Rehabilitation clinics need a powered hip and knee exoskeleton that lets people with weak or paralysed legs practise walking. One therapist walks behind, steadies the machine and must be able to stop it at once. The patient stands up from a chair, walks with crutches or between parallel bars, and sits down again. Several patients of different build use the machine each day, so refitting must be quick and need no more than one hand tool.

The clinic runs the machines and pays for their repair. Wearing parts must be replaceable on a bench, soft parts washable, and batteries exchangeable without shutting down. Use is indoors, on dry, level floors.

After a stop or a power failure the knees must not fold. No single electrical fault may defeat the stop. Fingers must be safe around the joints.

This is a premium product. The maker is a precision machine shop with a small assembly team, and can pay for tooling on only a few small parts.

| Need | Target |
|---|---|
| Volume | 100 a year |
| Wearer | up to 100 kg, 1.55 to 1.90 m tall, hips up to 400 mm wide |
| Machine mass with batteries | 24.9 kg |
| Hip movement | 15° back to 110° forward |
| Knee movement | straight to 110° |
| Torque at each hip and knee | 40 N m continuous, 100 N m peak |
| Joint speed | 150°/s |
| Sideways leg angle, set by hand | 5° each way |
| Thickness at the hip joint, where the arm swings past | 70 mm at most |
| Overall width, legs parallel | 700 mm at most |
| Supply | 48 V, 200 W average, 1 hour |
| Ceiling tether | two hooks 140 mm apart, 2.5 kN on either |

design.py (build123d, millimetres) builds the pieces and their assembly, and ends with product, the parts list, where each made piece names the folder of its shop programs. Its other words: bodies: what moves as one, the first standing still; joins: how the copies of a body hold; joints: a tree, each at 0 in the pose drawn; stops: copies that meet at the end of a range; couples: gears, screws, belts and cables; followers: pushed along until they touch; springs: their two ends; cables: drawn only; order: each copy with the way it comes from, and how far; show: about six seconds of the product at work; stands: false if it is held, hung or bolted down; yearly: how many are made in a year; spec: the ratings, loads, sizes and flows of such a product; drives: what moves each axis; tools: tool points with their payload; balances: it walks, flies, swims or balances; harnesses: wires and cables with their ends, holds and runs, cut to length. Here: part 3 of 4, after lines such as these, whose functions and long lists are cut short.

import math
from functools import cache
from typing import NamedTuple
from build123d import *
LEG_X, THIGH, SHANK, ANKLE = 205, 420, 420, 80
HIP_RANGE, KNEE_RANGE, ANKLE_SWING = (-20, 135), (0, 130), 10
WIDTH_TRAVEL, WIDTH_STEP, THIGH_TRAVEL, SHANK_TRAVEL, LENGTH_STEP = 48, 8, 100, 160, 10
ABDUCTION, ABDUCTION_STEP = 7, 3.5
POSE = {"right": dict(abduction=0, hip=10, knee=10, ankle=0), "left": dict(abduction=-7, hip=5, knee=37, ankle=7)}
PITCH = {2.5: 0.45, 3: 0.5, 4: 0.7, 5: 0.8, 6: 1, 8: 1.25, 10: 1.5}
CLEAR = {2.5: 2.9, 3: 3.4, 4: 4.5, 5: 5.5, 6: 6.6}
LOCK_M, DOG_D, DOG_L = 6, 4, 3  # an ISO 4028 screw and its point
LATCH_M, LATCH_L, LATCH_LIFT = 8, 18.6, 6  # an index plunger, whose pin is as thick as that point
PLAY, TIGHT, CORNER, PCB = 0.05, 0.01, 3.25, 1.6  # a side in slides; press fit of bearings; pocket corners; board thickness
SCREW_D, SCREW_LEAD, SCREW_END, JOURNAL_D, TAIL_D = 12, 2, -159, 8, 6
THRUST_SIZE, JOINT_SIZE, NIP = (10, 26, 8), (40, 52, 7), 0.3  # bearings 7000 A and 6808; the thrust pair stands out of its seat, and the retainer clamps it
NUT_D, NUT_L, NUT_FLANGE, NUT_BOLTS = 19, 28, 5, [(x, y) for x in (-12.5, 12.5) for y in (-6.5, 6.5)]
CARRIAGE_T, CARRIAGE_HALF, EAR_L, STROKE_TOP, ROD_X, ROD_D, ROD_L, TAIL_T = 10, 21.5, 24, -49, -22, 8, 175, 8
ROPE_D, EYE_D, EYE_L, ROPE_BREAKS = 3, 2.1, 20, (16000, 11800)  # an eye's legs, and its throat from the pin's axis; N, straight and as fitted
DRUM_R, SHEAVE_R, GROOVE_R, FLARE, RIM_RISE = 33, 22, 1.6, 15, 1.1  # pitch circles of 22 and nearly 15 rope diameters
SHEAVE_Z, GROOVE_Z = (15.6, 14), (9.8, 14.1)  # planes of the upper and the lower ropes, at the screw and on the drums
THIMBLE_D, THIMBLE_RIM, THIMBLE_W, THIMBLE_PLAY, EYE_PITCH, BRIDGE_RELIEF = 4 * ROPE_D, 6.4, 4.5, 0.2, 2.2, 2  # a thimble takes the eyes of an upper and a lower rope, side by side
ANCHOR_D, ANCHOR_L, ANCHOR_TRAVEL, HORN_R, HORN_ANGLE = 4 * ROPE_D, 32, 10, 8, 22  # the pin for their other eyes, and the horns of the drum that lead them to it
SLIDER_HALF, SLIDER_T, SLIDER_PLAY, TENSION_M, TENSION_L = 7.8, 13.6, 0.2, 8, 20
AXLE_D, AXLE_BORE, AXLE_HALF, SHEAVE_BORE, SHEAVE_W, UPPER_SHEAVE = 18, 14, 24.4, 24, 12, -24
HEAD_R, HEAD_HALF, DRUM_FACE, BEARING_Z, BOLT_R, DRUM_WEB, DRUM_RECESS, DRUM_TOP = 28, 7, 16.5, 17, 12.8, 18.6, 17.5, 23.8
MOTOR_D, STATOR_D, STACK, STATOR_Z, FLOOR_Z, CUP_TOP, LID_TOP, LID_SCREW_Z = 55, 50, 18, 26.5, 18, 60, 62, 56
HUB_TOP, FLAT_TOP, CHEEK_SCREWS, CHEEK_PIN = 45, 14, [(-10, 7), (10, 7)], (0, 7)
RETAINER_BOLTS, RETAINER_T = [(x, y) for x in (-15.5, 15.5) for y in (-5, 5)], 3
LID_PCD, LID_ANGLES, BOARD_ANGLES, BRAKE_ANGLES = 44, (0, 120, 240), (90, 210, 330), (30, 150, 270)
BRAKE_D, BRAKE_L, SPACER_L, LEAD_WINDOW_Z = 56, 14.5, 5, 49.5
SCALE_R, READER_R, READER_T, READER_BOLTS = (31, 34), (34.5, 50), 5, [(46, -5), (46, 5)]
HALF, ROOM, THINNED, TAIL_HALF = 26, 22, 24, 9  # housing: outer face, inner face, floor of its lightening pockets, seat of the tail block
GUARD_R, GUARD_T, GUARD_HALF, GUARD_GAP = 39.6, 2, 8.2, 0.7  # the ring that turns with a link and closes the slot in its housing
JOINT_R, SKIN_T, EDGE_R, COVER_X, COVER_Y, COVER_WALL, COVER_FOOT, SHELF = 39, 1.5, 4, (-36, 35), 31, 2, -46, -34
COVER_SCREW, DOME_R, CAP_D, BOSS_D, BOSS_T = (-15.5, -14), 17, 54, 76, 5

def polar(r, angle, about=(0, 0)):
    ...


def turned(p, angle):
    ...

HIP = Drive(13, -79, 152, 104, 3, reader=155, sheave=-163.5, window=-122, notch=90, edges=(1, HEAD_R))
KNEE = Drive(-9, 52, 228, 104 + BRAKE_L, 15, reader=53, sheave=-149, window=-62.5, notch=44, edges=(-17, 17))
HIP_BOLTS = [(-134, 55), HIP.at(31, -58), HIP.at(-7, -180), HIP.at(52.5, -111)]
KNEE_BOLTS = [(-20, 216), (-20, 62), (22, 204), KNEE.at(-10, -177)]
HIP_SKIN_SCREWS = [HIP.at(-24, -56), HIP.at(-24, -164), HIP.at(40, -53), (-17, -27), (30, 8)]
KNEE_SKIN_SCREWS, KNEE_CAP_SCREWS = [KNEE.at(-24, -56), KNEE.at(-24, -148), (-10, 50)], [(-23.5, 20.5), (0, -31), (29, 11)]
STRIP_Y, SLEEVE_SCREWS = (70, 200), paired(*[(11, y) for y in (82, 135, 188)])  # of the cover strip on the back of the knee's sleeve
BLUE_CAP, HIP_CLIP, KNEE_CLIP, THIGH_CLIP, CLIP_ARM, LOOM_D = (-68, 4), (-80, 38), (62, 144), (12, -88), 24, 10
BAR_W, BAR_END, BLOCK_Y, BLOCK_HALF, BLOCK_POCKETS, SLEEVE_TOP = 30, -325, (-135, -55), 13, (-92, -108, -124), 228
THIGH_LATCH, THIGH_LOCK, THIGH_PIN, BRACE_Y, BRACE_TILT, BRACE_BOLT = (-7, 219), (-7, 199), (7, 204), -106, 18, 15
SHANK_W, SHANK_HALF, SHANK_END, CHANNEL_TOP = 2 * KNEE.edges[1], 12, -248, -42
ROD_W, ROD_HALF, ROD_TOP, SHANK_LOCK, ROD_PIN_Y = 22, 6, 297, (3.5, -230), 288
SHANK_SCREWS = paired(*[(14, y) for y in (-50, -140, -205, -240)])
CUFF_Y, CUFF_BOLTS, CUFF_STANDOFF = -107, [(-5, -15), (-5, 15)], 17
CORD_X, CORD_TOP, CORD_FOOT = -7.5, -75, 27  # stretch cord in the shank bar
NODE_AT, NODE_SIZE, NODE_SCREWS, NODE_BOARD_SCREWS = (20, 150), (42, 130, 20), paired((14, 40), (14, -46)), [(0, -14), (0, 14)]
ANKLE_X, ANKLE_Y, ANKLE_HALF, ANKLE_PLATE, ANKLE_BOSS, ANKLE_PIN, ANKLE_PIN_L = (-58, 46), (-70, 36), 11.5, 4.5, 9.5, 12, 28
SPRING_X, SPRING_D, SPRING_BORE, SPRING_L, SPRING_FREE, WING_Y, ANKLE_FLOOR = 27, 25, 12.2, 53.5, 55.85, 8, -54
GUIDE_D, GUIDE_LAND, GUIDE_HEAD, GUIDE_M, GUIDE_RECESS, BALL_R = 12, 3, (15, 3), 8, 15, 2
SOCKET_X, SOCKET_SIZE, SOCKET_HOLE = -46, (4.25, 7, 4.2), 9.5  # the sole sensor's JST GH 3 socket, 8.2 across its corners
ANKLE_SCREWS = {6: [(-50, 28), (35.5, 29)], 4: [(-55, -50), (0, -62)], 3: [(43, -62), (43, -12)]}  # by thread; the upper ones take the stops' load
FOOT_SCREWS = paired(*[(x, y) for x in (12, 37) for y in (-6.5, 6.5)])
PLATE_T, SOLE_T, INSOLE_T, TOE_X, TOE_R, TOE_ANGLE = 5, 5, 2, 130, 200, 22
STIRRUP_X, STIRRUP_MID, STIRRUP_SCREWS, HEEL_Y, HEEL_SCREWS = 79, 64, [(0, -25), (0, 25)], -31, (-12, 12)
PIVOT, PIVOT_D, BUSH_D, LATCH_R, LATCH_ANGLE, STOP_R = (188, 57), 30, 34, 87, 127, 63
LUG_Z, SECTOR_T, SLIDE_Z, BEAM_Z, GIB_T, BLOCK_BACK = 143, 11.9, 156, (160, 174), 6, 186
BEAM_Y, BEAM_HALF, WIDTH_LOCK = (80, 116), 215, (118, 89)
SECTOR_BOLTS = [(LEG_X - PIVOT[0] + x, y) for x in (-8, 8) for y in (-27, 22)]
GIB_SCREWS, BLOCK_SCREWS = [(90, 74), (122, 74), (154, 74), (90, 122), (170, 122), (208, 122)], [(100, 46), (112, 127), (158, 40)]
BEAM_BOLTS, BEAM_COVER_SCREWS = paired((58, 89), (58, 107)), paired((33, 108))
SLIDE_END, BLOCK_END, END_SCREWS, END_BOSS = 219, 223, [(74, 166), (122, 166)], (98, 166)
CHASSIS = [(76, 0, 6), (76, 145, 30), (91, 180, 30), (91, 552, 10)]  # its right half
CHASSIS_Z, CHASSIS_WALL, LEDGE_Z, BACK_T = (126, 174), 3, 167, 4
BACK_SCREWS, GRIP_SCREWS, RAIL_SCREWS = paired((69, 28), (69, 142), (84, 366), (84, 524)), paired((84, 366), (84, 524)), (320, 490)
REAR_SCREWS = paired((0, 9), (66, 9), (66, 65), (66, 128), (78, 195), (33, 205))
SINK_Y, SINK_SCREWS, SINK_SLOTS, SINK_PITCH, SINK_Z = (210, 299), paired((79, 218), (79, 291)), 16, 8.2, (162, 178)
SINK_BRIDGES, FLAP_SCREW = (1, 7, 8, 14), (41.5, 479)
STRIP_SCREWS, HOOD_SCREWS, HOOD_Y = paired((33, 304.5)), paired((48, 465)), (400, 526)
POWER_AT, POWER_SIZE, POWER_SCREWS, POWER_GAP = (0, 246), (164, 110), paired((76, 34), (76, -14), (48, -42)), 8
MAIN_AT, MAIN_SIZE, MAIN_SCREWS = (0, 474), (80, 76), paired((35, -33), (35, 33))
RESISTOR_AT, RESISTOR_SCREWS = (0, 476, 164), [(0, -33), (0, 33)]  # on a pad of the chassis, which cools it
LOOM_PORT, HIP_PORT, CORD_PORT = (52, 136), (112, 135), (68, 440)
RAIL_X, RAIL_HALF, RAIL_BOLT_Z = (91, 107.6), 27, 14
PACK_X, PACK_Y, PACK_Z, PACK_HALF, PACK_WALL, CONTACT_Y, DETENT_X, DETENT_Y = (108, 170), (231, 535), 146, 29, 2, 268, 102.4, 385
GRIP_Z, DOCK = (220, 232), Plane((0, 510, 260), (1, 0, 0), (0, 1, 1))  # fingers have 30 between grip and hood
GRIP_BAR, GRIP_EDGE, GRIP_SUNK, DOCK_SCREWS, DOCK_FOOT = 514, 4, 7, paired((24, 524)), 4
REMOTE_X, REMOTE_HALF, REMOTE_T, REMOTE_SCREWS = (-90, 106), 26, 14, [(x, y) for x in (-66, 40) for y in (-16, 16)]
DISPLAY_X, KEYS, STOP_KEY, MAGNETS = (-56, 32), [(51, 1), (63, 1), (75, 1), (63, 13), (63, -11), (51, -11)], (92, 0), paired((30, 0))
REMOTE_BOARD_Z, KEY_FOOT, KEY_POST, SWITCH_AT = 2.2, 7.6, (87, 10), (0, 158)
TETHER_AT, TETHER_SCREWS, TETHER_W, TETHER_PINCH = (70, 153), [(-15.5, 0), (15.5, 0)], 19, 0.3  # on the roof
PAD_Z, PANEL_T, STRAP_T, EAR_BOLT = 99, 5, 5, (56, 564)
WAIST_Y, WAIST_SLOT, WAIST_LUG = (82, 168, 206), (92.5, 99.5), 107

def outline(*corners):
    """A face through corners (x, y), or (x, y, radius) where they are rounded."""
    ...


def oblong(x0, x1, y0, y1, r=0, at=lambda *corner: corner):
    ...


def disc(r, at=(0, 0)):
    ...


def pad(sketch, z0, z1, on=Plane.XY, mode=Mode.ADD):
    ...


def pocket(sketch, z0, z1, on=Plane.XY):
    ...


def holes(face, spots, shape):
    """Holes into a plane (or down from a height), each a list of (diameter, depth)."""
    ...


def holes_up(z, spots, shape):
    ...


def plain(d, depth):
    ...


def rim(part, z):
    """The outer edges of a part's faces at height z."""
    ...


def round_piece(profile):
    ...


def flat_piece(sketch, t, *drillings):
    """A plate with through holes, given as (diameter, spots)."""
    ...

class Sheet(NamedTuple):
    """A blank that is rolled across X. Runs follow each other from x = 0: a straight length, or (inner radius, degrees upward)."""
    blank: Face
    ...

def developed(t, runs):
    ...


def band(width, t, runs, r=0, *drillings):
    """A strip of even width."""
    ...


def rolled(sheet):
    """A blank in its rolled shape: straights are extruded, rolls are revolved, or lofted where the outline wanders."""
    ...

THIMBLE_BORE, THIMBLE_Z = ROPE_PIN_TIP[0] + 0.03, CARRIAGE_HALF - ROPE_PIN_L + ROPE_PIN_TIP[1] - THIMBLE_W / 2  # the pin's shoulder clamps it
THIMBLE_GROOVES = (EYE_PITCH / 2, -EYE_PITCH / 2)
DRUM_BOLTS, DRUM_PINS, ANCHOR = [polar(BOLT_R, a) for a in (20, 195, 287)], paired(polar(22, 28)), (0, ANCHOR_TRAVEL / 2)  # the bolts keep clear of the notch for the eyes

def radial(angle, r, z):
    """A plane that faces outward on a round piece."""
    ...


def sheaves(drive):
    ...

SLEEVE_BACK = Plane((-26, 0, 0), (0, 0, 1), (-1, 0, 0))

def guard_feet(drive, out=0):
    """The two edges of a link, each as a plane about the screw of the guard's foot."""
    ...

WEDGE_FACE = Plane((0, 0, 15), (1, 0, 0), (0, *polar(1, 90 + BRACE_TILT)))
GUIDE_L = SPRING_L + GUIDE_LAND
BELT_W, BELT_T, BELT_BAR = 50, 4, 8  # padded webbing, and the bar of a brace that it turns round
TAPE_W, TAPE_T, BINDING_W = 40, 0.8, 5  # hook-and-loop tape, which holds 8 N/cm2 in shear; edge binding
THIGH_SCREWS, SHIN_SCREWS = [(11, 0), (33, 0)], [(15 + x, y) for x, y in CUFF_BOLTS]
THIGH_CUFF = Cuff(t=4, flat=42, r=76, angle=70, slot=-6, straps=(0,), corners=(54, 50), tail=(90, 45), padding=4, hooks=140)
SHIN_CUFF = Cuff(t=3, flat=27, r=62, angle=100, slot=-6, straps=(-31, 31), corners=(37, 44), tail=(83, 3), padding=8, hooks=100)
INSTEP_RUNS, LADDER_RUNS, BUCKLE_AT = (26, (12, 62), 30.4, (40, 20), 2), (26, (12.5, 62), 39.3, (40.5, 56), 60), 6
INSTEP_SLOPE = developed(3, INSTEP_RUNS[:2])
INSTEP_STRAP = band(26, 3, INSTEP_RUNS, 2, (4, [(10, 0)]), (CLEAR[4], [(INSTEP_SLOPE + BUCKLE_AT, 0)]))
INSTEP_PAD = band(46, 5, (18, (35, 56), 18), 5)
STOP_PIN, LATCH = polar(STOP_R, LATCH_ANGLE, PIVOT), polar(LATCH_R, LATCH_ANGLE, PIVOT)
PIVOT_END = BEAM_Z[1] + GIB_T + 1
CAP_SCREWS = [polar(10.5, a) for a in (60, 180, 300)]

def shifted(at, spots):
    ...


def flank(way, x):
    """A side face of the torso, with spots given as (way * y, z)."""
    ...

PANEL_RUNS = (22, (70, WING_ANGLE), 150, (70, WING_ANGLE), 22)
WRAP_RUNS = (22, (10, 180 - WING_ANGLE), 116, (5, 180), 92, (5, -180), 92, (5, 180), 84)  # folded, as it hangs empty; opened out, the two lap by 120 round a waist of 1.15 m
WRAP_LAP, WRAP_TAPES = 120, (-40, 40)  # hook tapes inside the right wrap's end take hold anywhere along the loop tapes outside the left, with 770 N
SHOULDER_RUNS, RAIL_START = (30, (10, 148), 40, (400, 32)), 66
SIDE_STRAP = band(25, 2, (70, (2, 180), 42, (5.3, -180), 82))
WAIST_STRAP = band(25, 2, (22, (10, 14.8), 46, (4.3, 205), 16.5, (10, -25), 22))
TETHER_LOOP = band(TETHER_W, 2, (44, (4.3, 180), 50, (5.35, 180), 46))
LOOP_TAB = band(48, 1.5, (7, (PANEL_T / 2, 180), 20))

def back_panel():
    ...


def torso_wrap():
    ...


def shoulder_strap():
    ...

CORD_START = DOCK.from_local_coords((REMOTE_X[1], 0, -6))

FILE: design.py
CORD_COIL = [(144, 462, 232), (162, 422, 214), (184, 372, 205), (170, 334, 205), (140, 346, 203), (124, 388, 198)]


def make_coiled_cord():
    line, turns = Edge.make_spline([Vector(p) for p in CORD_COIL]), 42
    port, out = Vector(*CORD_PORT, CHASSIS_Z[1]), Vector(1, 0, 0)
    coil = []
    for k in range(6 * turns + 1):
        share = k / (6 * turns)
        across = (line % share).cross(Vector(0, 0, 1)).normalized()
        a, b = polar(7, 60 * k)
        coil.append(line @ share + across * a + (line % share).cross(across) * b)
    path = Edge.make_spline([CORD_START + out * 8, CORD_START + out * 14, CORD_START + (30, -18, -2), coil[0] - (line % 0) * 12, *coil, coil[-1] + (line % 1) * 12,
                             port + (28, -18, 22), port + (9, -5, 21), port + (0, 0, 12), port + (0, 0, 8)])
    with BuildPart() as cord:
        sweep(Plane(path @ 0, z_dir=path % 0) * disc(2.1), Wire([path.trim(k / turns, (k + 1) / turns) for k in range(turns)]))
    return cord.part


def make_cord_boot():
    return round_piece([(0, -4), (4, -4), (4, 0), (5.5, 0), (4, 8), (0, 8)])


def make_cord_socket():
    return flat_piece(oblong(-9.5, 3.3, -3.5, 3.5), 6)


def make_sole_sensor(way):
    """Its cells reach from the heel's edge, and from the ball over the whole toe rocker: wherever the floor presses, one of them reads."""
    t, (long, wide, high), top = 0.3, SOCKET_SIZE, PLATE_T + ANKLE_FLOOR - ANKLE_Y[0] + 5
    ball = Sheet(oblong(85, 222, way * 52, way * 98, 4), t, (TOE_X, (TOE_R + PLATE_T, TOE_ANGLE)))
    with BuildPart() as sensor:
        add(Pos(0, 0, -t) * rolled(ball))
        pad([oblong(-71, -10, way * 40, way * 86, 8), oblong(-30, 105, way * 66, way * 76), oblong(SOCKET_X - 4, SOCKET_X + 4, 0, way * 66)], -t, 0)
        pad(oblong(SOCKET_X - long / 2, SOCKET_X + long / 2, 0, way * t), 0, top - high)
        pad(oblong(SOCKET_X - long / 2, SOCKET_X + long / 2, -wide / 2, wide / 2), top - high, top)
    return sensor.part


def make_ratchet_buckle():
    with BuildPart() as buckle:
        pad(oblong(-8, 25, -14, 14, 3), 0, 5)
        pad(outline((-5, 5), (22, 5), (24, 18, 5), (8, 19, 5), (-5, 12, 3)), -14, 14, Plane.XZ)
        pocket(oblong(-9, 30, -10.5, 10.5), 5, 20)  # throat of the ladder strap
        pad([disc(5, (16, 12.6)), outline((-4, 7.6), (-2, 7.6), (4, 11), (-12, 15, 1), (-12, 12, 1))], -10.5, 10.5, Plane.XZ)  # driving wheel; pawl with its release
        pad(outline((15, 14), (15, 18), (44, 13, 1), (44, 10, 1)), -10, 10, Plane.XZ)
        holes_up(0, [(0, 0)], plain(4, 5))
    return buckle.part


def make_ladder_strap():
    sheet, end = band(20, 2.5, LADDER_RUNS, 6, (4, [(10, 0)])), developed(2.5, LADDER_RUNS)
    with BuildPart() as strap:
        add(rolled(sheet))
        for k in range(24):
            pocket(outline((0, -1), (3, -1), (3, 0), (0, 1)), -7, 7, Plane(sheet.at(end - 10 - 4.5 * k) * Plane.XZ.location))
    return strap.part


def make_ladder_lock():
    with BuildPart() as lock:
        pad(oblong(-19, 19, -16, 16, 5), 0, 6)
        pocket([oblong(x0, x1, -13, 13, 1) for x0, x1 in ((-15, -6), (-2, 5), (9, 15))], 0, 6)
        pocket(oblong(-10, 20, -13, 13), 0, 2.2)  # the webbing comes in under these bars
    return lock.part


def make_rail_stop():
    with BuildPart() as stop:
        pad(oblong(-6, 6, -11, 11, 3), 0, 6.5)
        fillet(rim(stop.part, 6.5), 2)
        pocket(oblong(-6, 6, -4.2, 4.2), 0, 3.4)
    return stop.part


def make_slide_buckle():
    with BuildPart() as buckle:
        pad(oblong(-10, 10, -16, 16, 3), -2, 6.1)
        pocket([oblong(x, x + 5, -13, 13, 1) for x in (-7, 2)], -2, 6.1)
        pocket(oblong(-10, 10, -13, 13), 0.1, 4)
    return buckle.part


def make_tether_anchor():
    half, eye = TETHER_SCREWS[1][0], TETHER_W / 2 + 0.2
    with BuildPart() as anchor:
        pad([oblong(way * eye, way * (half + 5.3), -6, 6, 2) for way in (1, -1)], 0, 4)
        pad(disc(3, (0, 3 + TETHER_LOOP.t - TETHER_PINCH)), -eye - 1.3, eye + 1.3, Plane.YZ)
        pad([oblong(way * eye, way * (eye + 1.3), -4, 4) for way in (1, -1)], 0, 6)
        holes(4, TETHER_SCREWS, plain(CLEAR[5], 4))
    return anchor.part


def make_lanyard_bead():
    return round_piece([(1.25, -3.5), (4, -3.5, 2.5), (4, 3.5, 2.5), (1.25, 3.5)])


def make_chest_buckle():
    with BuildPart() as buckle:
        pad(oblong(-24, 24, -13, 13, 5), 0, 8)
        pocket([disc(6, (4, y)) for y in (-15, 15)] + [oblong(x, x + 3, -10, 10, 1) for x in (-21, 18)], 0, 8)
    return buckle.part


def make_d_ring():
    with BuildPart() as ring:
        pad(outline((0, -23, 4), (30, -23, 22), (30, 23, 22), (0, 23, 4)), 0, 3.5)
        pocket(outline((3.5, -19.5, 0.4), (26.5, -19.5, 18.5), (26.5, 19.5, 18.5), (3.5, 19.5, 0.4)), 0, 3.5)
        fillet(ring.edges().filter_by(Plane.XY), 1.7)
    return ring.part


# ---------------------------------------------------------------- putting it together

PLACES, BODIES, JOINS, JOINTS, STOPS, COUPLES, FOLLOWERS, DRIVES, SPRINGS, ROPES, ORDER = {}, {"torso": []}, [], [], [], [], [], [], [], [], []
X, Y, Z = Vector(1, 0, 0), Vector(0, 1, 0), Vector(0, 0, 1)
MOTOR_RATED, MOTOR_LIMIT = 0.54, 1.23  # N m: 1.5 and 3.5 kN on the ball screw, and 4.5 kN before a brake slips
DRIVE_ROPE = f"endless-wound strop {ROPE_D} mm, Dyneema SK99, heat-set and covered, breaks at {ROPE_BREAKS[0]} N straight and {ROPE_BREAKS[1]} N with its eyes on pins of {THIMBLE_D}"
OVER, ROUND = Rot(0, 180, 0), Rot(0, 0, 180)
HIP_HEIGHT = ANKLE + SHANK + THIGH * math.cos(math.radians(POSE["right"]["hip"]))
TORSO = Plane((0, 0, HIP_HEIGHT), -X, Y).location


class Bench:
    """Places copies in one frame on one body, and notes the step that fits them."""

    def __init__(self, body, frame, steps):
        self.body, self.frame, self.steps = body, frame, steps

    def point(self, *p):
        return [round(v, 4) for v in (self.frame * Pos(*p)).position]

    def way(self, v):
        return [round(c, 7) for c in ((self.frame * Pos(*v)).position - self.frame.position).normalized()]

    def on(self, place=Location(), body=None):
        return Bench(body or self.body, self.frame * place, self.steps)

    def aside(self, name):
        """A group that is built apart."""
        ORDER.append({"group": name, "steps": []})
        return Bench(self.body, self.frame, ORDER[-1]["steps"])

    def within(self, other):
        return Bench(self.body, self.frame, other.steps)

    def copy(self, piece, place=Location()):
        PLACES.setdefault(piece, []).append(self.frame * place)
        BODIES.setdefault(self.body, []).append(f"{piece}-{len(PLACES[piece])}")
        return BODIES[self.body][-1]

    def step(self, copies, way=Z, travel=40):
        """The copies come in along one way, or by a list of straight moves, given from their place outward."""
        how = {"path": [[c * move.length for c in self.way(move)] for move in way]} if isinstance(way, list) else {"from": self.way(way), "travel": travel}
        self.steps.append({"put": copies, **(how if self.steps else {})})

    def put(self, piece, places=Location(), way=Z, travel=40, **joins):
        several = isinstance(places, list)
        copies = [self.copy(piece, p) for p in (places if several else [places])]
        self.step(copies, way, travel)
        for kind, others in joins.items():
            JOINS.extend([a, b, kind] for a, b in zip(copies, others if isinstance(others, list) else [others] * len(copies)))
        return copies if several else copies[0]

    def screws(self, piece, spots, z, way=1):
        """Screws whose heads bear at height z and face that way along Z."""
        return self.put(piece, [Pos(x, y, z) * facing(way) for x, y in spots], Z * way, screw_length(piece) + 6)

    def bearing(self, kind, place, inner_body, way=Z, travel=30):
        rings = [self.on(body=inner_body).copy(f"{kind} inner ring", place), self.copy(f"{kind} outer ring", place)]
        self.step(rings, way, travel)
        return rings

    def joint(self, name, kind, moves, at, axis, span=None, **more):
        JOINTS.append({"name": name, "type": kind, "on": self.body, "moves": moves, "at": self.point(*at), "axis": self.way(axis), **({"range": list(span)} if span else {}), **more})

    def lock(self, name, piece, spot, z, way):
        """A dog-point screw that sits in one of a row of holes, and is backed out to change a setting."""
        self.joint(name, "screw", name, (*spot, z), Z * way, (0, 360 * screw_length(piece) / PITCH[LOCK_M]), pitch=PITCH[LOCK_M], comes_out=True)
        return self.on(body=name).screws(piece, [spot], z, way)[0], {name: 360 * (DOG_L + 1) / PITCH[LOCK_M]}

    def latch(self, name, spot, z, way):
        """An index plunger whose spring drops its pin into one of a row of holes."""
        place = Pos(*spot, z) * facing(way)
        pin = self.on(body=name).copy("Plunger pin", place)
        self.step([self.copy("Plunger body", place), pin], Z * way)
        self.joint(name, "slide", name, (*spot, z), Z * way, (0, LATCH_LIFT))
        return pin, {name: LATCH_LIFT}


def screw_length(piece):
    return float(piece.rpartition("x")[2])


def facing(way):
    return Location() if way > 0 else OVER


def stops(joint, span, *between):
    STOPS.extend({"joint": joint, "at": end, "between": list(between)} for end in span)


def carriage_rate(drive):
    """How far the carriage rises for a degree of flexion: the hip's ropes cross on their way to the drums, the knee's don't."""
    return math.radians(DRUM_R if drive is HIP else -DRUM_R)


def carriage_height(drive, angle):
    return STROKE_TOP + carriage_rate(drive) * (angle - (HIP_RANGE[1] if drive is HIP else KNEE_RANGE[0]))


def drive_unit(name, housing, drive, angle, span):
    """Motor, brake, servo board, ball screw and carriage, built as one cartridge."""
    rotor_body, nut_body, extra, c = f"{name} rotor", f"{name} carriage", BRAKE_L * (drive is KNEE), carriage_height(drive, angle)
    unit, top = housing.on(drive.plane.location), CARRIAGE_T / 2

    nut = unit.on(Pos(0, 0, c), nut_body).aside(f"{name} screw set")
    carriage = nut.put("Carriage")
    nut.put("Guide bush", Pos(ROD_X, 0, top - EAR_L + 0.5), press=carriage)
    screw, ball_nut = unit.on(body=rotor_body).copy("Knee ball screw" if extra else "Hip ball screw"), nut.copy("Ball nut", Pos(0, 0, top))
    nut.step([screw, ball_nut], Z, 160)
    nut.screws("Cap screw M3x12", NUT_BOLTS, top + NUT_FLANGE)

    unit = unit.aside(f"{name} cartridge")
    turning = unit.on(body=rotor_body)
    case = unit.put("Motor housing")
    for z in (2, 2 + THRUST_SIZE[2]):
        inner, outer = unit.bearing("Thrust bearing", Pos(0, 0, z), rotor_body, travel=65)
        JOINS.extend([[inner, screw, "press"], [outer, case, "press"]])
    unit.put("Bearing retainer", Pos(0, 0, FLOOR_Z), travel=50)
    unit.screws("Button screw M3x10", RETAINER_BOLTS, FLOOR_Z + RETAINER_T)
    stator = unit.put("Motor stator", Pos(0, 0, STATOR_Z), glue=case)
    unit.step([f"@{name} screw set"], -Z, 100)
    turning.put("Key", Pos(2.8, 0, 26), X, 3)
    hub = turning.put("Rotor hub", travel=85)
    rotor = turning.put("Motor rotor", Pos(0, 0, STATOR_Z - 0.5), travel=80, glue=hub)
    turning.put("Lock nut", Pos(0, 0, HUB_TOP), travel=60)
    unit.put("Motor lid", travel=50)
    for a in LID_ANGLES:
        unit.on(radial(a, MOTOR_D / 2, LID_SCREW_Z).location).screws("Flat screw M3x8", [(0, 0)], 0)
    brake = None
    if extra:
        turning.put("Key", Pos(1.8, 0, LID_TOP + 2), X, 3)
        brake = unit.copy("Brake body", Pos(0, 0, LID_TOP))
        unit.step([brake, turning.copy("Brake disc", Pos(0, 0, LID_TOP))])
        unit.screws("Cap screw M3x16", [polar(LID_PCD / 2, a) for a in BRAKE_ANGLES], LID_TOP + BRAKE_L - 3.5)
    posts = [polar(LID_PCD / 2, a) for a in BOARD_ANGLES]
    turning.put("Encoder magnet", Pos(0, 0, LID_TOP + extra), glue=screw)
    unit.put("Short spacer", [Pos(*p, LID_TOP + extra) for p in posts])
    board = unit.put("Servo board", Pos(0, 0, LID_TOP + extra + SPACER_L))
    unit.screws("Cap screw M3x12", posts, LID_TOP + extra + SPACER_L + PCB)
    rod = unit.put("Guide rod", Pos(ROD_X, 0, 8.5 - ROD_L), -Z, 180, glue=case)
    inner, outer = unit.bearing("Tail bearing", Pos(0, 0, SCREW_END - 6), rotor_body, -Z)
    block = unit.put("Tail block", Pos(0, 0, SCREW_END), -Z, glue=rod)
    JOINS.extend([[inner, screw, "press"], [outer, block, "press"]])

    unit.joint(nut_body, "slide", nut_body, (0, 0, c), Z, sorted(carriage_rate(drive) * a for a in span))
    unit.joint(rotor_body, "hinge", rotor_body, (0, 0, 0), Z)
    COUPLES.append({"follows": rotor_body, "drive": nut_body, "ratio": -360 / SCREW_LEAD, "between": [screw, ball_nut], "unit": True})
    gearing = 2 * math.pi * DRUM_R / SCREW_LEAD * 0.87  # 104 to 1, less the losses of screw and ropes
    DRIVES.append({"joint": name, "by": [stator, rotor], "rated": round(MOTOR_RATED * gearing), "peak": round(MOTOR_LIMIT * gearing), "speed": 180, "brake": bool(extra)})  # 3100 rpm
    return dict(unit=unit, case=case, stator=stator, brake=brake, board=board, pins=drive.at(0, c))


def laid(housing, link, side, *circles):
    """A rope's way from a point round circles to a point, each (centre, radius, body, plane); it turns left on a positive radius."""
    headings = [math.degrees(math.atan2(b[1] - a[1], b[0] - a[0]) - math.asin(round((s - r) / math.dist(a, b), 9))) for (a, r, *_), (b, s, *_) in zip(circles, circles[1:])]
    through = []
    for (centre, r, body, z), a, b in zip(circles, headings[:1] + headings, headings + headings[-1:]):
        arc = (b - a) % 360 if r > 0 else -((a - b) % 360)
        count = math.ceil(abs(arc) / 45)
        for k in range(count + 1):
            h, wound = a + arc * k / max(count, 1), centre == (0, 0) and 2 * k > count
            through.append([link.body if wound else body, housing.point(*polar(r, h - 90, centre), side * z), housing.way((*polar(1, h), 0))])
    return through


def reeve(name, housing, link, drive, angle, direction):
    """Four ropes, each from its eye on a thimble in the carriage over a sheave and round a drum to its eye on the anchor pin."""
    # Strops of Dyneema SK99, wound endless to length in matched pairs, covered and pre-stretched: their eyes are turns of the fibre itself, with no splice and no potting.
    # As fitted, each bears five times its pull when a brake slips, and none is bent over less than four of its diameters. They are changed at the yearly service.
    # The tension screw draws them to 300 N, with 20 of take-up in each loop. The walls round sheaves and drums, 1.5 off the rims, keep them in their grooves.
    c, hand, notch = carriage_height(drive, angle), 1 if drive is HIP else -1, direction + drive.notch
    nut, finish = f"{name} carriage", "#c9c9c4 fabric"
    for centre, way, wrap, eye, plane, groove in zip(sheaves(drive), (-hand, hand), (1, -1), THIMBLE_GROOVES, SHEAVE_Z, GROOVE_Z):
        thimble, throat = (drive.at(0, c), way * (THIMBLE_D + EYE_D) / 2, nut, THIMBLE_Z + eye), (drive.at(0, c - way * hand * EYE_L), 0, nut, plane)
        sheave, drum = (centre, way * SHEAVE_R, housing.body, plane), ((0, 0), wrap * DRUM_R, housing.body, groove)
        horn, back = ((polar(DRUM_R - HORN_R, notch - wrap * HORN_ANGLE), turn * HORN_R, link.body, groove) for turn in (wrap, -wrap))
        pin, far_throat = (polar(ANCHOR[1], notch), wrap * (ANCHOR_D + EYE_D) / 2, link.body, groove), (polar(HORN_R, notch + wrap * 55, horn[0]), 0, link.body, groove)
        for side in (1, -1):
            body = laid(housing, link, side, throat, sheave, drum, horn, far_throat)[:-1]
            eyes = laid(housing, link, side, throat, thimble, throat), laid(housing, link, side, far_throat, pin, back, far_throat)[:-1]
            ROPES.append({"name": f"{name} rope", "bought": DRIVE_ROPE, "breaking_newtons": ROPE_BREAKS[1], "d": ROPE_D, "finish": finish, "through": body})
            ROPES.extend({"name": f"eye of a {name} rope", "d": EYE_D, "finish": finish, "through": through} for through in eyes)


def joint_head(link, piece, housing_body, drive):
    """Rope anchor, drums, bearings, encoder scale and guard on the head of a link."""
    head = link.on(Rot(0, 0, drive.notch - 180))
    head.put("Dowel 6x28", [Pos(*p, -14) for p in DRUM_PINS], press=piece)
    for way in (-1, 1):
        side = head.on(facing(way))
        if way > 0:
            head.put("Anchor slider", Pos(*ANCHOR))
            head.put("Anchor pin", Pos(*ANCHOR, -ANCHOR_L / 2))
        drum = side.put("Rope drum")
        side.screws("Cap screw M5x20", DRUM_BOLTS, DRUM_WEB)
        inner, _ = side.on(body=housing_body).bearing("Joint bearing", Pos(0, 0, BEARING_Z), link.body)
        JOINS.append([inner, drum, "press"])
        if way < 0:
            link.put("Encoder scale", way=-Z, glue=drum)
    head.put("Tension screw", Pos(0, ANCHOR[1] + SLIDER_HALF + BALL_R) * Rot(-90, 0, 0), Y, 25)
    link.put("Hip guard" if drive is HIP else "Knee guard")
    for foot in guard_feet(drive, GUARD_T):
        link.on(foot.location).screws("Flat screw M3x5", [(0, 0)], 0)


def sheave_sets(name, housing, drive):
    for way, side in ((-1, "first"), (1, "second")):
        group = housing.aside(f"{name} {side} sheaves")
        for spot, z, which in zip(sheaves(drive), SHEAVE_Z, ("upper", "lower")):
            wheel = group.on(Pos(*spot, way * z), f"{name} {side} {which} sheave")
            sheave = wheel.put("Sheave")
            cup, needles = (wheel.copy(f"Needle bearing {part}", Pos(0, 0, -SHEAVE_W / 2)) for part in ("cup", "needles"))
            group.step([cup, needles])
            JOINS.append([cup, sheave, "press"])
            housing.joint(wheel.body, "hinge", wheel.body, (*spot, way * z), Z)


def close_joint(name, housing, drive, unit, link_group, s, way_in):
    """Lays link, sheaves and cartridge into one housing half, and closes the other over them."""
    kind, spots = "Hip" if drive is HIP else "Knee", sheaves(drive)
    b = housing.put(f"{kind} housing B", way=way_in)
    if drive is KNEE:
        unit["stop pin"] = housing.put("Dowel 5x30", Pos(*THIGH_PIN, -HEAD_HALF - PLAY - 8.5), press=b)
    unit["reader"] = housing.put("Encoder reader", Pos(0, 0, -ROOM) * Rot(0, 0, drive.reader), travel=55)
    housing.screws("Cap screw M2.5x8", [turned(p, drive.reader) for p in READER_BOLTS], READER_T - ROOM)
    housing.step([f"@{name} first sheaves"])
    for piece, spot in zip(("Upper axle", "Lower axle"), spots):
        housing.put(piece, Pos(*spot))
    housing.step([link_group])  # with its four ropes: two are laid round the first sheaves now, and two round the second as these go in
    housing.step([f"@{name} cartridge"], travel=60)
    housing.step([f"@{name} second sheaves"])
    carriage, inward = housing.on(Pos(*unit["pins"]) * Rot(0, 0, drive.tilt), f"{name} carriage"), 1 if drive is HIP else -1
    for way in (1, -1):  # each thimble is set in the eyes of two slack ropes, drawn into its slot and pinned; the pin behind goes in through the window
        carriage.put("Rope thimble", Pos(0, 0, way * THIMBLE_Z), [Y * 20 * inward, X * 17 * inward, Z * 50])
        carriage.put("Rope pin", Pos(0, 0, way * CARRIAGE_HALF) * facing(way), Z * way, 20)
    a = housing.put(f"{kind} housing A")
    unit["halves"] = {1: a, -1: b}
    housing.screws("Cap screw M4x30", HIP_BOLTS if drive is HIP else KNEE_BOLTS, HALF - 4.5)
    for way, half in unit["halves"].items():
        housing.put("Dowel 5x10", Pos(*drive.at(*CHEEK_PIN), way * (ROOM - 6.5)) * facing(way), Z * way, press=half)
        housing.screws("Flat screw M4x12", [drive.at(*p) for p in CHEEK_SCREWS], way * HALF, way)
    housing.put("Blanking plug", Pos(*drive.at(0, drive.window), -s * HALF) * facing(-s), Z * -s, press=unit["halves"][-s])  # its ribs grip
    unit["skin"] = housing.put(f"{kind} side cover", Pos(0, 0, HALF if s > 0 else -HALF - SKIN_T), Z * s)
    housing.screws("Button screw M3x5", HIP_SKIN_SCREWS if drive is HIP else KNEE_SKIN_SCREWS, s * (HALF + SKIN_T), s)
    housing.put("Joint disc", Pos(0, 0, -s * HALF) * facing(-s), Z * -s, glue=unit["halves"][-s])
    if drive is KNEE:
        unit["cap"] = housing.put("Knee cap", Pos(0, 0, HALF if s > 0 else -HALF - SKIN_T), Z * s)
        housing.screws("Button screw M3x5", KNEE_CAP_SCREWS, s * (HALF + SKIN_T), s)
        back = housing.on(SLEEVE_BACK.location)
        back.put("Sleeve strip")
        back.screws("Button screw M3x5", SLEEVE_SCREWS, SKIN_T)
    COUPLES.insert(0, {"follows": f"{name} carriage", "drive": name, "ratio": carriage_rate(drive), "cable": True})


def cover_motor(side, housing, drive):
    piece, unit = "Hip motor cover" if drive is HIP else "Knee motor cover", housing.on(drive.plane.location)
    halves = unit.on(Rot(90, 0, 0)).aside(f"{side} {piece.lower()}")
    halves.put(f"{piece} A", glue=halves.put(f"{piece} B"))
    unit.step([f"@{side} {piece.lower()}"], travel=drive.top - COVER_FOOT)
    for way in (1, -1):
        housing.screws("Button screw M3x6", [drive.at(*COVER_SCREW)], way * (HALF + COVER_WALL), way)


def build_foot(side, s, bar, foot, angle):
    bar = bar.aside(f"{side} shank bar")
    rod = bar.put("Shank bar")
    pin = bar.put("Dowel 5x14", Pos(SHANK_LOCK[0], ROD_PIN_Y, -ROD_HALF - 3), -Z, press=rod)
    socket = bar.put("Cord socket", Pos(CORD_X, CORD_FOOT, -3), -X, glue=rod)
    for way in (1, -1):
        bar.put("Ankle bush", Pos(0, 0, way * ROD_HALF) * facing(way), Z * way, press=rod)
    lean, balls = math.radians(angle), ANKLE_FLOOR + SPRING_L + GUIDE_HEAD[1] + BALL_R
    screws = bar.put("Thrust screw", [Pos(x, x * math.tan(lean) + balls / math.cos(lean)) * Rot(-90, 0, 0) for x in (SPRING_X, -SPRING_X)], Y, 20)
    guides = {}
    for screw, end, x in zip(screws, ("front", "rear"), (SPRING_X, -SPRING_X)):
        strut = foot.on(Pos(x, ANKLE_FLOOR) * Rot(-90, 0, 0)).aside(f"{side} {end} ankle spring")
        name = f"{side} {end} spring guide"
        guide = strut.on(body=name).put("Spring guide", Pos(0, 0, SPRING_L))
        SPRINGS.append({"copy": strut.put("Ankle spring", way=-Z, travel=GUIDE_L), "from": [foot.body, strut.point(0, 0, 0)], "to": [name, strut.point(0, 0, SPRING_L)]})
        strut.joint(name, "slide", name, (0, 0, 0), Z, (min(x * math.tan(lean + math.radians(a)) for a in (-ANKLE_SWING, ANKLE_SWING)), 0))
        guides[end] = strut.on(body=name)
        FOLLOWERS.append({"joint": name, "between": [guide, screw], "toward": 1})

    tread, wing, top = foot.on(Pos(0, ANKLE_Y[0] - PLATE_T) * Rot(-90, 0, 0)), STIRRUP_MID - 52, PLATE_T + 72
    instep = tread.on(Plane((STIRRUP_X, s * (wing - 3), top - 24), Z, Y * s).location).aside(f"{side} binding")
    strap, slope = instep.put("Instep strap"), instep.on(INSTEP_STRAP.at(INSTEP_SLOPE))
    slope.put("Instep pad", Pos(INSTEP_RUNS[2] - INSTEP_PAD.runs[0], 0, INSTEP_STRAP.t), Y, 50, sew=strap)
    slope.put("Ratchet buckle", Pos(BUCKLE_AT, 0, 0) * Rot(180, 0, 0), -Z)
    slope.screws("Button screw M4x8", [(BUCKLE_AT, 0)], INSTEP_STRAP.t)

    foot = foot.aside(f"{side} foot")
    frame = foot.put("Ankle frame")
    first = foot.put("Ankle plate B", way=-Z)
    for d, spots in ANKLE_SCREWS.items():
        foot.screws(f"Button screw M{d}x12", spots, -ANKLE_HALF - ANKLE_PLATE, -1)
    foot.put("Dowel 12x28", Pos(0, 0, -ANKLE_PIN_L / 2), press=first)
    foot.put("Ankle washer", Pos(0, 0, -ANKLE_BOSS))
    for end, guide in guides.items():  # a stack goes in unloaded, and the screw draws its guide down
        foot.step([f"@{side} {end} ankle spring"], [Y * (GUIDE_LAND + 1), Z * 40])
        stops(guide.body, [0], *guide.within(foot).screws("Button screw M8x12", [(0, 0)], -GUIDE_LAND, -1), frame)
    foot.step([f"@{side} shank bar"])
    foot.put("Ankle washer", Pos(0, 0, ANKLE_BOSS) * OVER)

    tread, instep, hand = tread.within(foot), instep.within(foot), side.title()
    plate = tread.put(f"{hand} footplate", way=-Z)
    tread.screws("Flat screw M5x14", FOOT_SCREWS, 0, -1)
    sensor = tread.put(f"{hand} sole sensor", way=-Z, glue=plate)
    foot.put("Ankle plate A")
    for d, spots in ANKLE_SCREWS.items():
        foot.screws(f"Button screw M{d}x12", spots, ANKLE_HALF + ANKLE_PLATE)
    tread.put(f"{hand} sole", Pos(0, 0, -SOLE_T), -Z, glue=plate)
    tread.put(f"{hand} insole", Pos(0, 0, PLATE_T), glue=plate)
    tread.put("Stirrup", Plane((STIRRUP_X, s * wing, top), -Z, Y * s).location, travel=80)
    tread.screws("Button screw M4x6", [(STIRRUP_X + x, s * (STIRRUP_MID + y)) for x, y in STIRRUP_SCREWS], PLATE_T + 2)
    heel = tread.on(Plane((30, s * (ANKLE_HALF + ANKLE_PLATE), HEEL_Y - ANKLE_Y[0] + PLATE_T), -X, Y * s).location)
    heel.put("Heel band", way=[X * 4, Y * s * 70, Z * 60])
    heel.screws("Button screw M4x6", [(30 - x, 0) for x in HEEL_SCREWS], 2)
    heel.put("Rivet 4x4", Pos(-30, 0, 100))
    instep.step([f"@{side} binding"], X)
    instep.put("Rivet 4x5", Pos(10, 0, 0) * OVER, -Z)
    across = instep.on(Pos(0, 0, 109.5) * Rot(180, 0, 0))
    across.steps.append({"put": [across.copy("Ladder strap")], "in_place": "threaded"})  # the ratchet draws it in; its pawl lets it go without a tool
    across.put("Rivet 4x4.5", Pos(10, 0, 0) * OVER, -Z)

    span = (-ANKLE_SWING - angle, ANKLE_SWING - angle)
    bar.joint(f"{side} ankle", "hinge", foot.body, (0, 0, 0), Z, span)
    stops(f"{side} ankle", span, frame, rod)
    return dict(rod=rod, pin=pin, socket=socket, sensor=sensor, plate=plate)


def fit_cuff(side, kind, bench, cuff, screw, spots):
    made_up = bench.aside(f"{side} {kind.lower()} cuff")
    brace, tip = made_up.put(f"{kind} brace"), made_up.on(cuff.brace(spots).at(cuff.roll_end))
    for y in cuff.straps:
        belt = made_up.on(Pos(cuff.flat - 1, y, -BELT_T))
        strap, *tapes = (belt.copy(f"{kind} {piece}") for piece in ("strap", "loop tape", "hook tape"))
        tapes += [belt.copy("Thigh binding", Pos(0, way * (BELT_W - BINDING_W) / 2)) for way in (1, -1) if cuff is THIGH_CUFF]
        made_up.steps.extend({"put": [part], "in_place": "threaded"} for part in (strap, *tapes))  # the tapes are sewn on flat, and go through the slot with their strap
        JOINS.extend([sewn, strap, "sew"] for sewn in tapes)
        tip.put(f"Strap washer M{cuff.t}", [Pos(*p, -BELT_T) * OVER for p in cuff.fixings(0, y)], -Z)
        tip.screws(f"Button screw M{cuff.t}x10", cuff.fixings(0, y), -BELT_T - 1, -1)  # the brace is as thick as its thread, and the strap comes off for washing
    made_up.put(f"{kind} pad", Pos(cuff.flat - 4, 0, cuff.t), Z - X, 10, glue=brace)
    bench.step([f"@{side} {kind.lower()} cuff"], travel=10)
    bench.screws(screw, spots, cuff.t)


def build_cuffs(side, s, thigh, shank):
    wedge = thigh.on(Pos(0, BRACE_Y, -s * BLOCK_HALF) * facing(-s))
    wedge.put("Brace wedge")
    thigh.screws("Cap screw M5x35", [(-4, BRACE_Y + y) for y in (-BRACE_BOLT, BRACE_BOLT)], s * BLOCK_HALF, s)
    fit_cuff(side, "Thigh", wedge.on(WEDGE_FACE.location * Rot(0, 0, 90 + 90 * s) * Pos(-22, 0, 0)), THIGH_CUFF, "Button screw M5x10", THIGH_SCREWS)
    shank.put("Cuff block", Pos(0, CUFF_Y, SHANK_HALF if s < 0 else -SHANK_HALF - CUFF_STANDOFF), Z * -s)
    fit_cuff(side, "Shin", shank.on(Pos(-15, CUFF_Y, -s * (SHANK_HALF + CUFF_STANDOFF)) * Rot(90 + 90 * s, 0, 0)), SHIN_CUFF, "Button screw M5x25", SHIN_SCREWS)

def build_leg(side, s):
    pose, hip_name, knee_name = POSE[side], f"{side} hip", f"{side} knee"
    pivot = Bench(f"{side} hip housing", TORSO * Pos(s * PIVOT[0], PIVOT[1]) * Rot(0, 0, s * pose["abduction"]), None)
    hip = pivot.on(Pos(s * (LEG_X - PIVOT[0]), -PIVOT[1]) * Rot(0, 90, 0))
    thigh = hip.on(Rot(0, 0, pose["hip"]), f"{side} thigh")
    knee = thigh.on(Pos(0, -THIGH), f"{side} knee housing")
    shank = knee.on(Rot(0, 0, -pose["knee"]), f"{side} shank")
    bar = shank.on(Pos(0, -SHANK), f"{side} shank bar")
    foot = bar.on(Rot(0, 0, pose["ankle"]), f"{side} foot")
    hip_span, knee_span = [a - pose["hip"] for a in HIP_RANGE], [a - pose["knee"] for a in KNEE_RANGE]
    hip.joint(hip_name, "hinge", thigh.body, (0, 0, 0), Z, hip_span)
    knee.joint(knee_name, "hinge", shank.body, (0, 0, 0), -Z, knee_span)
    reeve(hip_name, hip, thigh, HIP, pose["hip"], pose["hip"] - 90)
    reeve(knee_name, knee, shank, KNEE, pose["knee"], -pose["knee"] - 90)

    hip_unit, knee_unit = drive_unit(hip_name, hip, HIP, pose["hip"], hip_span), drive_unit(knee_name, knee, KNEE, pose["knee"], knee_span)
    sheave_sets(hip_name, hip, HIP)
    sheave_sets(knee_name, knee, KNEE)
    lower = build_foot(side, s, bar, foot, pose["ankle"])

    shank = shank.aside(f"{side} lower leg")
    sleeve = shank.put("Shank")
    joint_head(shank, sleeve, knee.body, KNEE)
    shank.step([f"@{side} foot"])
    socket = shank.put("Cord socket", Pos(CORD_X, CORD_TOP, -3), -X, glue=sleeve)
    cord = shank.on(body=bar.body).copy("Stretch cord", Pos(CORD_X, CORD_TOP - 3.5) * Rot(90, 0, 0))
    shank.steps.append({"put": [cord], "in_place": "threaded"})
    SPRINGS.append({"copy": cord, "from": [shank.body, shank.point(CORD_X, CORD_TOP - 3.5, 0)], "to": [bar.body, bar.point(CORD_X, CORD_FOOT + 3.5, 0)]})
    lid = shank.put("Shank lid", Pos(0, 0, SHANK_HALF))
    shank.screws("Button screw M3x12", SHANK_SCREWS, SHANK_HALF)
    # The screw meets a hole when the rim of another stands at the sleeve's end; its shoulder then clamps the bar
    lock, opened = shank.lock(f"{side} shank lock", "Dog screw M6x10", SHANK_LOCK, s * (ROD_HALF + 10 - DOG_L), s)
    span = (-SHANK_TRAVEL / 2, SHANK_TRAVEL / 2)
    shank.joint(f"{side} shank length", "slide", bar.body, (0, SHANK_END, 0), -Y, span, after=opened, holds_by=[lock, lower["rod"]])
    stops(f"{side} shank length", span, lower["pin"], sleeve)

    thigh = thigh.aside(f"{side} thigh")
    strut = thigh.put("Thigh bar")
    joint_head(thigh, strut, hip.body, HIP)

    hip = hip.aside(f"{side} leg")
    pivot, thigh, knee, shank = (b.within(hip) for b in (pivot, thigh, knee, shank))
    close_joint(hip_name, hip, HIP, hip_unit, f"@{side} thigh", s, Z)
    close_joint(knee_name, knee, KNEE, knee_unit, f"@{side} lower leg", s, -Z)
    bolt, pulled = knee.latch(f"{side} thigh latch", THIGH_LATCH, s * HALF, s)  # it finds the setting; the screw then enters a second hole, and clamps the bar with its shoulder
    _, opened = knee.lock(f"{side} thigh lock", "Dog screw M6x20", THIGH_LOCK, s * (HEAD_HALF + 20 - DOG_L), s)
    span = (-THIGH_TRAVEL / 2, THIGH_TRAVEL / 2)
    thigh.joint(f"{side} thigh length", "slide", knee.body, (0, SLEEVE_TOP - THIGH, 0), -Y, span, after=opened | pulled, holds_by=[bolt, strut])
    stops(f"{side} thigh length", span, knee_unit["stop pin"], strut)
    badge = hip.on(Pos(*BLUE_CAP, s * (HALF + SKIN_T)) * facing(s))
    badge.put("Hip cap", Pos(0, 0, BOSS_T), glue=badge.put("Hip boss", glue=hip_unit["skin"]))
    sector = pivot.put(f"{side.title()} hip sector")
    pivot.screws("Cap screw M6x16", [(s * x, y) for x, y in SECTOR_BOLTS], SLIDE_Z - 7.4)
    node = knee.on(Pos(*NODE_AT, s * HALF) * facing(s))
    node.put("Short spacer", [Pos(*p) for p in NODE_BOARD_SCREWS])
    board = node.put("Node board", Pos(0, 0, SPACER_L))
    node.screws("Button screw M3x10", NODE_BOARD_SCREWS, SPACER_L + PCB)
    return dict(s=s, pivot=pivot, hip=hip, thigh=thigh, knee=knee, shank=shank, bar=bar, foot=foot, node=node, board=board, sector=sector,
                hip_unit=hip_unit, knee_unit=knee_unit, upper_socket=socket, sleeve={1: lid, -1: sleeve}, **lower)


def hang_leg(side, leg, torso, beam):
    s, hand, abduction = leg["s"], side.title(), POSE[side]["abduction"]
    there = lambda spots: [(s * x, y) for x, y in spots]
    block = torso.on(body=f"{side} hip block")
    (centre, stop, latch, lock_spot), back = there([PIVOT, STOP_PIN, LATCH, WIDTH_LOCK]), BEAM_Z[1] + PLAY
    slide = block.put(f"{hand} hip slide", way=-Z)
    pin = block.put("Grooved pin", Pos(*stop, SLIDE_Z - 8), -Z, press=slide)
    block.put("Pivot bush", Pos(*centre, SLIDE_Z) * OVER, -Z, press=slide)
    block.put("Pivot bush", Pos(*centre, PIVOT_END - 1), press=slide)
    block.put("Slide gib", Pos(0, 0, back + GIB_T * (s < 0)) * facing(s))
    block.screws("Button screw M4x16", there(GIB_SCREWS), back + GIB_T)
    lock, opened = block.lock(f"{side} width lock", "Dog screw M6x16", lock_spot, BEAM_Z[1] + 16 - DOG_L, 1)
    torso.joint(f"{side} hip width", "slide", block.body, (*lock_spot, BEAM_Z[0]), X * s, (0, WIDTH_TRAVEL), after=opened, holds_by=[lock, beam])
    stops(f"{side} hip width", (0, WIDTH_TRAVEL), pin, beam)
    bolt, pulled = block.latch(f"{side} abduction latch", latch, back, 1)
    block.put(f"{hand} hip block cover")
    block.screws("Tapping screw 2.9x25", there(BLOCK_SCREWS), SLIDE_Z, -1)
    block.on(flank(s, BLOCK_END).location).screws("Button screw M3x8", there(END_SCREWS), 0)

    pivot, hip, thigh, knee, shank, node = (leg[b].within(torso) for b in ("pivot", "hip", "thigh", "knee", "shank", "node"))
    pivot.step([f"@{side} leg"], -Z)
    pivot.put("Pivot cap", Pos(0, 0, PIVOT_END + 0.1) * Rot(0, 0, 90 - 90 * s))
    pivot.screws("Flat screw M4x16", there(CAP_SCREWS), PIVOT_END + 9.1)
    span = (-ABDUCTION - abduction, ABDUCTION - abduction)
    block.joint(f"{side} abduction", "hinge", pivot.body, (*centre, SLIDE_Z), Z * s, span, after=pulled, holds_by=[bolt, leg["sector"]])
    stops(f"{side} abduction", span, leg["sector"], pin)

    leg["clips"] = []
    for bench, spot, z, way, turn, screw in ((hip, HIP_CLIP, HALF, -s, 100, "Button screw M4x6"), (thigh, THIGH_CLIP, BLOCK_HALF, s, 0, "Button screw M4x8"), (knee, KNEE_CLIP, HALF + SKIN_T, s, 22, "Button screw M4x8")):
        clip = bench.on(Pos(*spot, way * z) * Rot(0, 0, turn) * Rot(90 - 90 * way, 0, 0))
        leg["clips"].append({"by": clip.put("Cable clip", travel=15), "at": clip.point(CLIP_ARM, 0, LOOM_D / 2 + 1.6), "along": clip.way(Y * -way)})
        clip.screws(screw, [(0, 0)], 1.5)
    leg["saddles"] = []
    for bench, d, base in ((hip.on(HIP.plane.location * Pos(-28, s * 12, SHELF) * Rot(0, 0, 90 - 90 * s)), 5, leg["hip_unit"]["halves"][-s]),
                           (knee.on(Pos(0, 22, s * (HALF + SKIN_T)) * facing(s)), 2.5, leg["knee_unit"]["cap"]), (shank.on(Pos(-4, -62, s * SHANK_HALF) * facing(s)), 2.5, leg["sleeve"][s])):
        leg["saddles"].append({"by": bench.put(f"Lead clip {d}", way=[Z * 6, Y * 30] if d == 5 else Z, glue=base), "at": bench.point(0, 0, 1 + d / 2), "along": bench.way(-Y)})
    leg["node cover"] = node.put("Node cover")
    node.screws("Cap screw M3x16", NODE_SCREWS, NODE_SIZE[2] - 7.5)
    cover_motor(side, hip, HIP)
    cover_motor(side, knee, KNEE)
    build_cuffs(side, s, thigh, shank)


def build_controller(torso):
    face = torso.on(DOCK.location).aside("controller face")
    face.put("Controller front")
    face.put("Keypad", Pos(0, 0, REMOTE_BOARD_Z + PCB + KEY_FOOT), -Z)
    face.put("Stop key", Pos(*STOP_KEY, REMOTE_BOARD_Z + PCB + KEY_FOOT), -Z)
    remote = face.aside("controller")
    back = remote.put("Controller back")
    boot = remote.put("Cord boot", Pos(REMOTE_X[1], 0, -6) * Rot(0, 90, 0), X, press=back)
    board = remote.put("Controller board", Pos(0, 0, REMOTE_BOARD_Z))
    remote.put("Display", Pos(0, 0, REMOTE_BOARD_Z + PCB), solder=board)
    remote.step(["@controller face"])
    remote.screws("Tapping screw 2.9x13", REMOTE_SCREWS, 12.5 - REMOTE_T, -1)
    return boot, remote.put("Dock magnet", [Pos(*p, -REMOTE_T) for p in MAGNETS], -Z, glue=back)


def build_battery(side, s, torso):
    rail = torso.on(Pos(0, 0, PACK_Z) * facing(s)).aside(f"{side} battery rail")
    rail.put("Battery rail")
    plug = rail.put("Battery plug", way=-Y)
    rail.on(flank(-1, -RAIL_X[0]).location).screws("Flat screw M3x8", [(28 - CONTACT_Y, 0)], 0)
    pack = rail.aside(f"{side} battery")
    shell = pack.put("Battery shell B")
    cells = pack.put("Cell pack", glue=shell)
    pack.put("Battery shell A", weld=shell)
    return dict(bench=pack, plug=plug, cells=cells)


def hung(bench, d, *points):
    """A soft cord through points."""
    ways = [Vector(b) - Vector(a) for a, b in zip(points[:1] + points, points[1:] + points[-1:])]
    ROPES.append({"d": d, "finish": "#161617 fabric", "through": [[bench.body, bench.point(*p), bench.way(way)] for p, way in zip(points, ways)]})


def fit_tether(torso, s):
    """A hook of the ceiling tether's spreader goes into this sling, which is bought sewn and rated.
    The anchor's bar passes through it to take the load, and pinches it on the roof so that it stays stowed."""
    corner = torso.on(Plane((s * TETHER_AT[0], CHASSIS[-1][1], TETHER_AT[1]), Z * s, Y).location)
    loop = corner.put("Tether loop", Rot(0, 0, -90) * TETHER_LOOP.at(developed(TETHER_LOOP.t, TETHER_LOOP.runs[:2])).inverse())
    corner.put("Tether anchor", way=[Z * 2.3 - Y * 15, X * s * 50], clamp=loop)
    corner.screws("Cap screw M5x12", TETHER_SCREWS, 4)


def build_harness(torso, plate):
    ear_z = CHASSIS_Z[0] - BACK_T
    cushion = torso.put("Back cushion", Pos(0, 0, PAD_Z), -Z, glue=plate)
    sheet, length = back_panel(), developed(PANEL_T, PANEL_RUNS)
    lining = torso.on(Pos(0, 0, PAD_Z) * OVER * sheet.at(length / 2).inverse())
    panel = lining.copy("Back panel")
    torso.step([panel], -Z)
    JOINS.append([panel, cushion, "glue"])
    torso.put("Loop tab", Plane((0, 553, PAD_Z + LOOP_TAB.t), Y, -Z).location, Y, sew=panel)
    hung(torso, 4, *[(x, y, PAD_Z - PANEL_T - 2.5) for x, y in ((-20, 540), (-17, 522), (0, 508), (17, 522), (20, 540))])  # the pad's hanging loop
    chest = []
    for side, s in (("Right", 1), ("Left", -1)):
        wing = sheet.at(PANEL_RUNS[0]) * Pos(0, 140, PANEL_T) * ROUND if s > 0 else sheet.at(length - PANEL_RUNS[0]) * Pos(0, 140, PANEL_T)
        made_up = lining.on(wing).aside(f"{side.lower()} wrap")
        wrap = made_up.put("Torso wrap", sew=panel)
        for y in WRAP_TAPES:
            made_up.put("Wrap hook tape" if s > 0 else "Wrap loop tape", Pos(0, y), Y * y, 130, sew=wrap)
        torso.step([f"@{side.lower()} wrap"], -Z)
        for y in WAIST_Y:  # these tie the trunk to the frame: bar-tacked through panel and wrap, and buckled round the back plate's lugs
            seam = lining.on(wing * Pos(PANEL_RUNS[0], s * (140 - y), -PANEL_T) * OVER)
            tie, slide = seam.copy("Waist strap"), seam.copy("Slide buckle", WAIST_STRAP.at(39.5))
            torso.step([slide], X * s + Z * 0.6, 15)
            torso.steps.append({"put": [tie], "in_place": "threaded"})
            JOINS.extend([[tie, panel, "sew"], [slide, tie, "clamp"]])
        face = lining.on(wing * torso_wrap().at(developed(PANEL_T, WRAP_RUNS[:2])))
        for y in (80 * s, 0, -80 * s):
            ring, pull = face.put("D-ring", Pos(87.25, y, -5.55), -Z), face.copy("Pull strap", Pos(4, y, -2))
            face.steps.append({"put": [pull], "in_place": "threaded"})
            JOINS.extend([[pull, wrap, "sew"], [ring, pull, "sew"]])

        over, form = torso.on(Plane((0, EAR_BOLT[1] - 12, CHASSIS_Z[0] + STRAP_T), Y, -Z).location), shoulder_strap()
        strap = over.put(f"{side} shoulder strap", way=X, travel=45)
        start = developed(STRAP_T, SHOULDER_RUNS[:3]) + RAIL_START * (400 + STRAP_T / 2) / (400 + STRAP_T + 1.5)
        over.put(f"{side} strap rail", form.at(start) * Pos(0, 0, -3), sew=strap)
        locks = [form.at(138) * Pos(0, s * 78, 0.2) * Rot(180, 0, 0), form.at(463) * Pos(0, s * 125, 0.2) * Rot(0, 0, s * 52) * Rot(180, 0, 0)]
        over.put("Ladder lock", locks, sew=strap)
        over.put("Rail stop", form.at(178) * Pos(0, s * 77.1, 0.1) * Rot(0, 0, s * -9) * Rot(180, 0, 0), sew=strap)
        ear = (s * EAR_BOLT[0], EAR_BOLT[1])
        torso.put("Ear washer", Pos(*ear, CHASSIS_Z[0] + STRAP_T))
        torso.screws("Button screw M5x20", [ear], CHASSIS_Z[0] + STRAP_T + 1.2)
        torso.put("Ear washer", Pos(*ear, ear_z) * OVER, -Z, 9)
        torso.put("Ear nut", Pos(*ear, ear_z - 1.2) * OVER, -Z, 9)
        fit_tether(torso, s)
        torso.put(f"{side} strap tail", Plane((s * 69, 579, CHASSIS_Z[0] + STRAP_T + 2), (*polar(1, 90 + s * 39), 0), -Z).location, sew=strap)
        lower = over.copy("Side strap", locks[1] * Pos(SIDE_STRAP.runs[0] - 6, 0, 8.2) * OVER)
        chest.append(torso.copy("Chest strap", Plane((s * 52.5, 322, 20.6), X * -s, -Z).location))
        torso.steps.append({"put": [lower], "in_place": "threaded"})
        JOINS.extend([[lower, pull, "sew"], [chest[-1], strap, "sew"]])
    buckle = torso.put("Chest buckle", Pos(0, 322, 18.6) * OVER, -Z)
    torso.steps.extend({"put": [strap], "in_place": "threaded"} for strap in chest)
    JOINS.extend([buckle, strap, "sew"] for strap in chest)


def build():
    torso, (front, back) = Bench("torso", TORSO, []), CHASSIS_Z
    chassis = torso.put("Chassis")
    legs = {side: build_leg(side, s) for side, s in (("right", 1), ("left", -1))}
    packs = [build_battery(side, leg["s"], torso) for side, leg in legs.items()]
    boot, magnets = build_controller(torso)
    grip = torso.aside("grip")
    grip.put("Grip frame")
    cradle = grip.put("Controller dock", way=[Y * -30, Z * -70])
    grip.screws("Button screw M4x12", DOCK_SCREWS, GRIP_Z[0] - DOCK_FOOT, -1)

    beam = torso.put("Pelvic beam")
    torso.screws("Cap screw M6x20", BEAM_BOLTS, back - 6.5)
    sink = torso.put("Heat sink")
    torso.screws("Button screw M4x10", SINK_SCREWS, SINK_Z[1])
    torso.put("Thermal pad", Pos(0, 255, LEDGE_Z - POWER_GAP), -Z, glue=sink)
    torso.put("Long spacer", [Pos(*p, LEDGE_Z - POWER_GAP) for p in shifted(POWER_AT, POWER_SCREWS)], -Z)
    torso.put("Power board", Pos(*POWER_AT, LEDGE_Z - POWER_GAP) * OVER, -Z)
    torso.screws("Cap screw M3x16", shifted(POWER_AT, POWER_SCREWS), LEDGE_Z - POWER_GAP - PCB, -1)
    roof = torso.on(Plane.ZX.offset(CHASSIS[-1][1]).location * Pos(*SWITCH_AT[::-1]))
    roof.put("Main switch", way=[Z * -20, X * -40])
    roof.put("Switch nut")
    dump = torso.on(Pos(*RESISTOR_AT) * OVER)
    dump.put("Braking resistor")
    dump.screws("Button screw M3x8", RESISTOR_SCREWS, 2)
    torso.put("Short spacer", [Pos(*p, back) for p in shifted(MAIN_AT, MAIN_SCREWS)])
    torso.put("Main board", Pos(*MAIN_AT, back + SPACER_L))
    torso.screws("Cap screw M3x12", shifted(MAIN_AT, MAIN_SCREWS), back + SPACER_L + PCB)
    for side, leg in legs.items():
        s = leg["s"]
        wall = torso.on(flank(s, CHASSIS[0][0]).location)
        leg["grommets"] = [wall.put(piece, Pos(s * y, z), travel=10, press=chassis) for piece, (y, z) in (("Large grommet", LOOM_PORT), ("Small grommet", HIP_PORT))]
        torso.step([f"@{side} battery rail"], X * s)
        torso.on(flank(s, RAIL_X[0]).location).screws("Cap screw M4x12", [(s * y, PACK_Z + z) for y in RAIL_SCREWS for z in (-RAIL_BOLT_Z, RAIL_BOLT_Z)], 5)
    for side, leg in legs.items():
        hang_leg(side, leg, torso, beam)

    torso.put("Rear cover", Pos(0, 0, back))
    torso.screws("Button screw M3x10", REAR_SCREWS + BEAM_COVER_SCREWS, back + 3)
    torso.put("Trim strip", Pos(0, 0, back))
    torso.screws("Button screw M3x10", STRIP_SCREWS, back + 3)
    boots = [torso.put("Cord boot", Pos(*CORD_PORT, back), press=chassis), boot]  # a lip on each boot catches behind the wall
    torso.put("Computer hood")
    torso.screws("Cap screw M3x20", HOOD_SCREWS, back + 14)
    torso.put("Service flap", Pos(0, 0, back + 19))
    torso.screws("Tapping screw 2.9x6.5", [FLAP_SCREW], back + 20)
    plate = torso.put("Back plate", Pos(0, 0, front - BACK_T), -Z)
    torso.screws("Flat screw M4x12", BACK_SCREWS, front - BACK_T, -1)
    torso.put("Grip post", [Pos(*p) for p in GRIP_SCREWS])
    torso.step(["@grip"])
    torso.screws("Cap screw M5x60", GRIP_SCREWS, GRIP_Z[1] - GRIP_SUNK)
    for side, pack in zip(legs, packs):
        torso.step([f"@{side} battery"], Y, 280)
        for way in (1, -1):  # the sprung balls are set 0.7 into the gap of the pack's rib: about 50 N lift it out
            pack["bench"].within(torso).put("Ball plunger", Pos(DETENT_X, DETENT_Y, way * 22.3) * facing(way), Z * way, 22)
    build_harness(torso, plate)
    dock = torso.on(DOCK.location)
    dock.put("Dock magnet", [Pos(*p, -REMOTE_T - 3) for p in MAGNETS], glue=cradle, magnet=magnets)
    dock.step(["@controller"])
    x, y, z = DOCK.from_local_coords((REMOTE_X[0], 0, 0))  # the wrist lanyard hangs from here
    hung(torso, 2.5, *[(x - out, y - down, z) for out, down in ((0, 0), (14, 12), (22, 60), (24, 130), (10, 190), (17, 212), (30, 196), (27, 130))])
    torso.put("Lanyard bead", Plane((x - 24, y - 130, z), z_dir=(-12, 130, 0)).location, -Y)
    torso.steps.append({"put": [torso.copy("Coiled cord")], "in_place": "threaded"})  # it comes with its boots, and hangs free between them
    ORDER.extend(torso.steps)
    return torso, legs, packs, boots


TORSO_BENCH, LEGS, PACKS, BOOTS = build()
